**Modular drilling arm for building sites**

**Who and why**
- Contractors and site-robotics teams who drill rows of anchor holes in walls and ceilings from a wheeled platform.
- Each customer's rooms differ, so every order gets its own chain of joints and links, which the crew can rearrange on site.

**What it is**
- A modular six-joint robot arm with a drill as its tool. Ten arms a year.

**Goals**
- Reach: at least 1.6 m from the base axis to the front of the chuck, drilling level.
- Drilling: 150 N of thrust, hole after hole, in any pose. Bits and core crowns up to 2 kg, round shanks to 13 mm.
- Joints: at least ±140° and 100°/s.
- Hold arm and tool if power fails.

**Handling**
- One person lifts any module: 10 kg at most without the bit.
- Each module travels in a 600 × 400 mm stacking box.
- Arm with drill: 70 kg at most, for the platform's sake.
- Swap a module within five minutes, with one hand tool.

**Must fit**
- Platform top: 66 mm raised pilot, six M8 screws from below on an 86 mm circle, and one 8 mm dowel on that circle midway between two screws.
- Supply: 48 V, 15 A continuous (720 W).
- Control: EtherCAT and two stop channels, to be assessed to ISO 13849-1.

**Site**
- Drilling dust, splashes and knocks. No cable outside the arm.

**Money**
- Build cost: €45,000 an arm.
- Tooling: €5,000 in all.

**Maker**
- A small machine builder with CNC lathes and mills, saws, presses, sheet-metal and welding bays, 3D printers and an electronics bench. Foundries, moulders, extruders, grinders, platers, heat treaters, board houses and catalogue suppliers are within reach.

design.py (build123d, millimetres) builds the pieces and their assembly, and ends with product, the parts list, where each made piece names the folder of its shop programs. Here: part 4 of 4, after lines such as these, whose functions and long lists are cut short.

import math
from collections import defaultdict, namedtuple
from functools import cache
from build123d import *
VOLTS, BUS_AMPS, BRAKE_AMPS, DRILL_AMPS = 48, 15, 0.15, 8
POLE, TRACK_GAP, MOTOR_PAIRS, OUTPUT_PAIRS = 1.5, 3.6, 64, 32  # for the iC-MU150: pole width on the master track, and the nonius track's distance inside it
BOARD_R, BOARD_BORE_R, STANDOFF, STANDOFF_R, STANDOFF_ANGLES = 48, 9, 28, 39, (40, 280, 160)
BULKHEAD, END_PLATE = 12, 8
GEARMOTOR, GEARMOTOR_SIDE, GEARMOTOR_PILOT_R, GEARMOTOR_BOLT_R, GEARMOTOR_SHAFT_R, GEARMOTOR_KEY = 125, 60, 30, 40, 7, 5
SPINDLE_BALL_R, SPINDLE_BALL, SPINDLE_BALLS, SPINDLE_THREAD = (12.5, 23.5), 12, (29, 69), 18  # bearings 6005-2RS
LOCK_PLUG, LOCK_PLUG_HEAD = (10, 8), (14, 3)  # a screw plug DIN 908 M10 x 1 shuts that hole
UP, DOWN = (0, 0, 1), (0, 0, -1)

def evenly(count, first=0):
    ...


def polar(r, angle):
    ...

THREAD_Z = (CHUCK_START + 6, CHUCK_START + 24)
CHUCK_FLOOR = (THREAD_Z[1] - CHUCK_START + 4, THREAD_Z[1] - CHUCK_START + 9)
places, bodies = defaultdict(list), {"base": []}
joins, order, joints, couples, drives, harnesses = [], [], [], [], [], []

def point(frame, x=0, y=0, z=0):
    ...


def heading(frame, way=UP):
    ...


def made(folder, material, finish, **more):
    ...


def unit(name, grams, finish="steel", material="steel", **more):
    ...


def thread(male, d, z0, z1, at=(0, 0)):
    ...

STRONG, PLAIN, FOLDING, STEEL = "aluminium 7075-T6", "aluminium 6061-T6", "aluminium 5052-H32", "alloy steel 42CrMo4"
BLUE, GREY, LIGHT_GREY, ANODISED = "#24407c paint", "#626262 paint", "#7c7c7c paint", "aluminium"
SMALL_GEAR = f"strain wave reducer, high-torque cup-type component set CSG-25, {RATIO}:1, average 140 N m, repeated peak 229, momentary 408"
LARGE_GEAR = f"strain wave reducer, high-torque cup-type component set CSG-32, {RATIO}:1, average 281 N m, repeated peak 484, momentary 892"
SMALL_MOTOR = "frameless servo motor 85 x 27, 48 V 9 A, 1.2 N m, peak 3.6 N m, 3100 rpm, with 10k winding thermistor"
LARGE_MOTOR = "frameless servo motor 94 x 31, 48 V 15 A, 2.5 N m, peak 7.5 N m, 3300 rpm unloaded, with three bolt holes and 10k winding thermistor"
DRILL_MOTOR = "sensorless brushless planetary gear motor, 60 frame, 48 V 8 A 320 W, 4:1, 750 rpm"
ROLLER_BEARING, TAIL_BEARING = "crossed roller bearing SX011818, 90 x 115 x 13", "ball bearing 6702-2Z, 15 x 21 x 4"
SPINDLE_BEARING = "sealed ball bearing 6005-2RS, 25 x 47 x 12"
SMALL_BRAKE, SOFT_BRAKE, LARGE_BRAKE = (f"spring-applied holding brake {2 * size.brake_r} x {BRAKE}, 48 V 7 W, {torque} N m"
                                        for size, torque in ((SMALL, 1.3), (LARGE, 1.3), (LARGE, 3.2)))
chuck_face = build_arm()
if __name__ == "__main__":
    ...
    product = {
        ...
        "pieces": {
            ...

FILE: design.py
            "Link half clamp": made("half_clamp", STRONG, GREY),
            "Straight housing": made("straight_housing", STRONG, ANODISED),
            "Output spool": made("output_spool", STRONG, ANODISED),
            "Straight front cover": made("straight_front_cover", "PA12", BLUE),
            "Straight back cover": made("straight_back_cover", "PA12", BLUE),
            "Seam ring": made("seam_ring", "PA12", BLUE),
            "Output sleeve": made("output_sleeve", "PA12", BLUE),
            "Input flange": made("input_flange", STRONG, ANODISED),
            "Output flange": made("output_flange", STRONG, ANODISED),
            "Fixed bracket": made("fixed_bracket", STRONG, ANODISED),
            "Swing bracket": made("swing_bracket", STRONG, ANODISED),
            "Elbow front cover": made("elbow_front_cover", "PA12", BLUE),
            "Elbow back cover": made("elbow_back_cover", "PA12", BLUE),
            "Swing collar": made("swing_collar", "PA12", BLUE),
            "Swing cap": made("swing_cap", "PA12", BLUE),
            "Knee body": made("knee_body", "aluminium A356", BLUE),
            "Knee input flange": made("knee_input_flange", STRONG, BLUE),
            "Knee output flange": made("knee_output_flange", STRONG, BLUE),
            "Port lid": made("port_lid", FOLDING, BLUE),
            "Short tube": made("short_tube", PLAIN, GREY),
            "Long tube": made("long_tube", PLAIN, GREY),
            "Input collar": made("input_collar", STRONG, GREY),
            "Output collar": made("output_collar", STRONG, GREY),
            "Contact board": made("contact_board", "FR4", "green plastic"),
            "Link board": made("link_board", "FR4", "green plastic"),
            "Board cushion": made("board_cushion", "foam", "black rubber"),
            "Input cushion": made("input_cushion", "foam", "black rubber"),
            "Knee duct": made("knee_duct", "PA12", BLUE),
            "Duct gasket": made("duct_gasket", "foam", "black rubber"),
            "Straight filter mat": made("straight_filter_mat", "felt", "black felt"),
            "Elbow filter mat": made("elbow_filter_mat", "felt", "black felt"),
            "Box filter mat": made("box_filter_mat", "felt", "black felt"),
            "Motor casing": made("motor_casing", STRONG, ANODISED),
            "Motor casing 32": made("motor_casing_32", STRONG, ANODISED),
            "Bearing cap": made("bearing_cap", "stainless steel 304", "stainless steel"),
            "Output hub 25": made("output_hub_25", STRONG, ANODISED),
            "Output hub 32": made("output_hub_32", STRONG, ANODISED),
            "Bearing housing 25": made("bearing_housing_25", STRONG, ANODISED),
            "Bearing housing 32": made("bearing_housing_32", STRONG, ANODISED),
            "Bearing sleeve": made("bearing_sleeve", STRONG, ANODISED),
            "Outer retainer": made("outer_retainer", STRONG, ANODISED),
            "Inner retainer": made("inner_retainer", STRONG, ANODISED),
            "Torque sensor": made("torque_sensor", "stainless steel 420", "stainless steel"),
            "Rotor shaft": made("rotor_shaft", STEEL, "steel"),
            "Rear plate": made("rear_plate", STRONG, ANODISED),
            "Rear plate 32": made("rear_plate_32", STRONG, ANODISED),
            "Central tube": made("central_tube", "stainless steel 420", "stainless steel"),
            "Motor encoder hub": made("motor_encoder_hub", PLAIN, ANODISED),
            "Output encoder hub": made("output_encoder_hub", PLAIN, ANODISED),
            "Drive board": made("drive_board", "FR4", "green plastic"),
            "Cable bridge": made("cable_bridge", "PA12", "white plastic"),
            "Drill frame": made("drill_frame", PLAIN, GREY),
            "Drill body": made("drill_body", PLAIN, GREY),
            "Drill bulkhead": made("drill_bulkhead", PLAIN, GREY),
            "Drill end plate": made("drill_end_plate", PLAIN, GREY),
            "Drill nose": made("drill_nose", PLAIN, LIGHT_GREY),
            "Drill spindle": made("drill_spindle", STEEL, "steel", threads=[thread(True, SPINDLE_THREAD, *THREAD_Z)]),
            "Box tray": made("box_tray", FOLDING, GREY),
            "Box side": made("box_side", FOLDING, GREY),
            "Rear box": made("rear_box", "PA12", GREY),
            "Rear lid": made("rear_lid", "PA12", GREY),
            "Side rail": made("side_rail", PLAIN, LIGHT_GREY),
            "Cleat": made("cleat", PLAIN, GREY),
            "Circular spline 25": unit(SMALL_GEAR, 200),
            "Flexspline 25": unit(SMALL_GEAR, 65),
            "Wave generator 25": unit(SMALL_GEAR, 145),
            "Brake body 25": unit(SMALL_BRAKE, 200, "blackened steel"),
            "Brake disc 25": unit(SMALL_BRAKE, 40),
            "Stator 25": unit(SMALL_MOTOR, 340, "copper"),
            "Rotor 25": unit(SMALL_MOTOR, 110, "blackened steel"),
            "Circular spline 32": unit(LARGE_GEAR, 450),
            "Flexspline 32": unit(LARGE_GEAR, 120),
            "Wave generator 32": unit(LARGE_GEAR, 320),
            "Brake body 32": unit(LARGE_BRAKE, 270, "blackened steel"),
            "Brake disc 32": unit(LARGE_BRAKE, 50),
            "Brake body soft": unit(SOFT_BRAKE, 270, "blackened steel"),
            "Brake disc soft": unit(SOFT_BRAKE, 50),
            "Stator 32": unit(LARGE_MOTOR, 500, "copper"),
            "Rotor 32": unit(LARGE_MOTOR, 220, "blackened steel"),
            "Roller bearing inner ring": unit(ROLLER_BEARING, 160),
            "Roller bearing outer ring": unit(ROLLER_BEARING, 190),
            "Rotor bearing inner ring": {"bought": "BEARING 6805"},  # ordered with radial clearance C3
            "Rotor bearing outer ring": {"bought": "BEARING 6805"},
            "Tail bearing inner ring": unit(TAIL_BEARING, 1.5),
            "Tail bearing outer ring": unit(TAIL_BEARING, 2),
            "Spindle bearing inner ring": unit(SPINDLE_BEARING, 30),
            "Spindle bearing outer ring": unit(SPINDLE_BEARING, 50),
            "Motor encoder ring": unit(f"magnetic nonius ring 65 x 50 x 1.5, {MOTOR_PAIRS} pairs of {POLE} mm poles", 13, "blackened steel"),
            "Output encoder ring": unit(f"magnetic nonius ring 34 x 20 x 1.5, {OUTPUT_PAIRS} pairs of {POLE} mm poles", 6, "blackened steel"),
            "Gauge circuit": unit("strain-gauge bridge, 8 gauges, with amplifier 3.3 V", 3, "#c8862a plastic", "FR4"),
            "Output seal": unit("rotary lip seal 96 x 106 x 5", 13, "black rubber", "rubber NBR"),
            "Shaft seal": unit("rotary lip seal 25 x 35 x 4", 4, "black rubber", "rubber NBR"),
            "Tube seal": unit("rotary lip seal 15 x 23 x 3", 1, "black rubber", "rubber NBR"),
            "Nose seal": unit("rotary lip seal with dust lip 24 x 40 x 7", 8, "black rubber", "rubber NBR"),
            "Hub friction shim": unit("diamond-coated friction shim 57 x 22.2 x 0.2, friction 0.6", 3),
            "Rim friction shim": unit("diamond-coated friction shim 95.6 x 77 x 0.2, friction 0.6", 4),
            "Cup friction shim 25": unit("diamond-coated friction shim 39.6 x 20 x 0.2, friction 0.6", 1),
            "Cup friction shim 32": unit("diamond-coated friction shim 51.6 x 26 x 0.2, friction 0.6", 2),
            "Inner ring shim": unit("shim ring 90 x 98, picked from 0.15 to 0.35", 2),
            "Outer ring shim": unit("shim ring 106 x 114.8, picked from 0.15 to 0.35", 2),
            "O ring": {"bought": "ORING 114x1"},
            "Hub O ring": {"bought": "ORING 66x2"},
            "Wave spring": unit("wave spring for a 37 mm bearing, 6 free, 80 N at 4", 4),
            "Nose wave spring": unit("wave spring for a 47 mm bearing, 3.5 free, 100 N at 2", 3),
            "Input spacer": unit("stainless spacer sleeve 4.5 x 3.2 x 3", 0.2),
            "Output spacer": unit("stainless spacer sleeve 4.5 x 3.2 x 1", 0.06),
            "Grommet": unit("split strain-relief grommet 13 x 6", 1, "black rubber", "rubber NBR"),
            "Lead bush": unit("two-lipped sleeve grommet 10 x 8.6 x 8.5", 0.3, "black rubber", "rubber NBR"),
            "Tie mount": unit("adhesive cable tie mount 12.5 x 12.5", 0.3, "black plastic", "PA6"),
            "Spring pin block": unit("spring-pin block, 24 pins of 9 A, 6.2 free, 2 mm stroke, with two pegs", 8, "black plastic", "PBT-GF30"),
            "Standoff": unit("hexagon standoff M3 x 28, male and female", 5, "brass", "brass", threads=[thread(True, 3, 0, -6), thread(False, 3, STANDOFF, STANDOFF - 9)]),
            "Gearmotor": unit(DRILL_MOTOR, 2100, "black paint", threads=[thread(False, 5, -BULKHEAD, -BULKHEAD - 12, polar(GEARMOTOR_BOLT_R, a)) for a in evenly(4, 45)]),
            "Gearmotor shaft": unit(DRILL_MOTOR, 78),
            "Chuck": unit("keyless drill chuck 3 to 16 mm with ribbed sleeve, M18", 800, LIGHT_GREY, threads=[thread(False, SPINDLE_THREAD, 0, CHUCK_FLOOR[0])]),
            "Buffer": unit("capacitor buffer module 48 V 47 mF with precharge and brake chopper", 600, "aluminium", "aluminium"),
            "Circlip": unit("circlip DIN 471 25 x 1.2", 2, "blackened steel", "spring steel", flexible=True),
            "Nose circlip": unit("internal circlip DIN 472 47 x 1.75", 6, "blackened steel", "spring steel", flexible=True),
            "Lock plug": unit("screw plug DIN 908 M10 x 1 with captive sealing ring", 7, threads=[thread(True, LOCK_PLUG[0], 0, -LOCK_PLUG[1])]),
            "Screw M3x12": {"bought": "ISO4762 M3x12"},
            "Screw M3x16": {"bought": "ISO4762 M3x16"},
            "Screw M3x50": {"bought": "ISO4762 M3x50"},
            "Screw M4x18": {"bought": "ISO4762 M4x18"},
            "Screw M4x30": {"bought": "ISO4762 M4x30"},
            "Screw M4x70": {"bought": "ISO4762 M4x70"},
            "Screw M4x85": {"bought": "ISO4762 M4x85"},
            "Screw M5x12": {"bought": "ISO4762 M5x12"},
            "Screw M5x16": {"bought": "ISO4762 M5x16"},
            "Screw M5x20": {"bought": "ISO4762 M5x20"},
            "Screw M5x22": {"bought": "ISO4762 M5x22"},
            "Screw M5x25": {"bought": "ISO4762 M5x25"},
            "Screw M5x30": {"bought": "ISO4762 M5x30"},
            "Screw M6x16": {"bought": "ISO4762 M6x16"},
            "Screw M6x20": {"bought": "ISO4762 M6x20"},
            "Screw M6x25": {"bought": "ISO4762 M6x25"},
            "Screw M8x16": {"bought": "ISO4762 M8x16"},
            "Button screw M3x6": {"bought": "ISO7380 M3x6", "finish": "blackened steel"},
            "Button screw M3x8": {"bought": "ISO7380 M3x8", "finish": "blackened steel"},
            "Button screw M3x10": {"bought": "ISO7380 M3x10", "finish": "blackened steel"},
            "Button screw M4x6": {"bought": "ISO7380 M4x6", "finish": "blackened steel"},
            "Button screw M4x8": {"bought": "ISO7380 M4x8", "finish": "blackened steel"},
            "Button screw M4x12": {"bought": "ISO7380 M4x12", "finish": "blackened steel"},
            "Countersunk screw M3x8": {"bought": "ISO10642 M3x8"},
            "Set screw M3x5": {"bought": "ISO4026 M3x5"},
            "Dowel 5x12": unit("hardened dowel pin ISO 8734, 5 m6 x 12", 2),
            "Key pin": unit("hardened diamond locating pin, shank 8 m6 x 6, tapered head 8 g6 x 4.5", 4),
            "Dowel 4x6": {"bought": "ISO2338 4x6"},
            "Dowel 4x10": {"bought": "ISO2338 4x10"},
            "Insert M3": {"bought": "INSERT M3x4"},
            "Insert M4": {"bought": "INSERT M4x6"},
            "Clinch nut M4": {"bought": "CLINCH M4"},
        },
        "bodies": bodies,
        # "glue" is retaining compound in the drives, epoxy at the tube links, the gauges and the encoder rings, and adhesive tape round the rims of mats and gaskets.
        # Lip seals, lead bushes and clinch nuts are drawn at the size of their holes; they are sold with their interference
        # The brass inserts are melted into the printed pieces
        # Cap screws are of class 12.9; every screw in metal has thread locker, which also seals the through holes of the gear room
        "joins": joins,
        # The ranges are the controller's; each sensor's lug meets its stop block 5 degrees further on.
        "joints": joints,
        "couples": couples,
        # The rated torques carry the arm, the drill and its bit in every pose. They lie under the gear sets' highest average, and the drives limit at the peaks,
        # which lie within the gear sets' repeated peak; the planner refuses a hole that would ask more.
        # At 110 deg C on its winding thermistor a drive stops the arm and closes its brake.
        "drives": drives,
        "tools": [{"on": "Chuck-1", "at": point(chuck_face), "payload_kg": 2}],
        # +48 V, 15 A: from the platform's battery, 15 A slow fuse, precharge and contactor, by J2 of the base socket's contact board.
        #   It crosses each coupling on four 9 A spring pins a pole, enters each drive board at J1 and leaves it at J2.
        #   A bridge draws its joint's power, not its phase current: the controller slows the path to 720 W in all, or 1440 W (30 A) for 2 s.
        # +12 V, 0.3 A for the gate drivers; +5 V, 0.1 A for the encoders and the pulse buffer; +3.3 V, 0.3 A for the logic:
        #   from converters on each drive board, behind its 1 A fuse; link boards make their own +3.3 V.
        # Motors, 9 or 15 A, and the drill's 8 A: the three-phase bridge of their own drive board, at J5. Winding thermistors: J8.
        # Brakes, 0.15 A: the brake switches of that board, at J6. Torque sensors: J7, by a screened cable in the through harness.
        # Encoders: two chips under each drive board read the rings, with no cable.
        # EtherCAT and the two stop channels: from J3 of the base socket's contact board; on each drive board in at J3, out at J4.
        #   At the stop button the drives first brake to rest and close their brakes; the platform's safety relay opens both channels 1 s later.
        #   On all seven drives channel 1 cuts the gate drivers' supply, and channel 2 their pulses; either cuts the current of the six brakes.
        #   Each channel's switched rail is read back; one that stays up in a stop bars the restart.
        # The drill's board is the last on the bus and has no brake or sensors: its J4 and J6 to J8 stay empty.
        "harnesses": harnesses,
        "order": order,

        "show": [
            {"move": {"J1": -30.1, "J2": 17.8, "J3": -37.8, "J4": 13.1, "J5": 11.1, "J6": 66.9, "spindle": 0}, "seconds": 1.2},
            {"move": {"J1": -26.8, "J2": 13.5, "J3": -35.5, "J4": 15, "J5": 17.9, "J6": 69.3, "spindle": 720}, "seconds": 0.4, "steady": True},
            {"move": {"J1": -24.2, "J2": 12.7, "J3": -30.1, "J4": 14, "J5": 28.5, "J6": 72.6, "spindle": 1440}, "seconds": 0.4, "steady": True},
            {"move": {"J1": -26.8, "J2": 13.5, "J3": -35.5, "J4": 15, "J5": 17.9, "J6": 69.3, "spindle": 1800}, "seconds": 0.2, "steady": True},
            {"move": {"J1": -30.1, "J2": 17.8, "J3": -37.8, "J4": 13.1, "J5": 11.1, "J6": 66.9, "spindle": 2160}, "seconds": 0.2, "steady": True},
            {"move": {"J1": 147.6, "J2": 74.1, "J3": -56.5, "J4": -41.2, "J5": -7.2, "J6": 65.6, "spindle": 2160}, "seconds": 2.8},
            {"move": {"J1": 152.7, "J2": 73.3, "J3": -58, "J4": -43.6, "J5": -3.8, "J6": 66.1, "spindle": 2880}, "seconds": 0.4, "steady": True},
            {"move": {"J1": 158, "J2": 72.8, "J3": -60, "J4": -46.1, "J5": 0, "J6": 67, "spindle": 3600}, "seconds": 0.4, "steady": True},
            {"move": {"J1": 147.6, "J2": 74.1, "J3": -56.5, "J4": -41.2, "J5": -7.2, "J6": 65.6, "spindle": 4320}, "seconds": 0.5},
        ],
        "stands": False,
        "mounted": ["Base socket-1"],  # on the platform's pilot and dowel, by six M8 screws from below
        "spec": {"grams": 58000, "volts": VOLTS, "watts": VOLTS * BUS_AMPS,
                 "loads": [{"on": "Chuck-1", "newtons": 150, "way": heading(chuck_face, DOWN), "at": point(chuck_face)}]},
    }
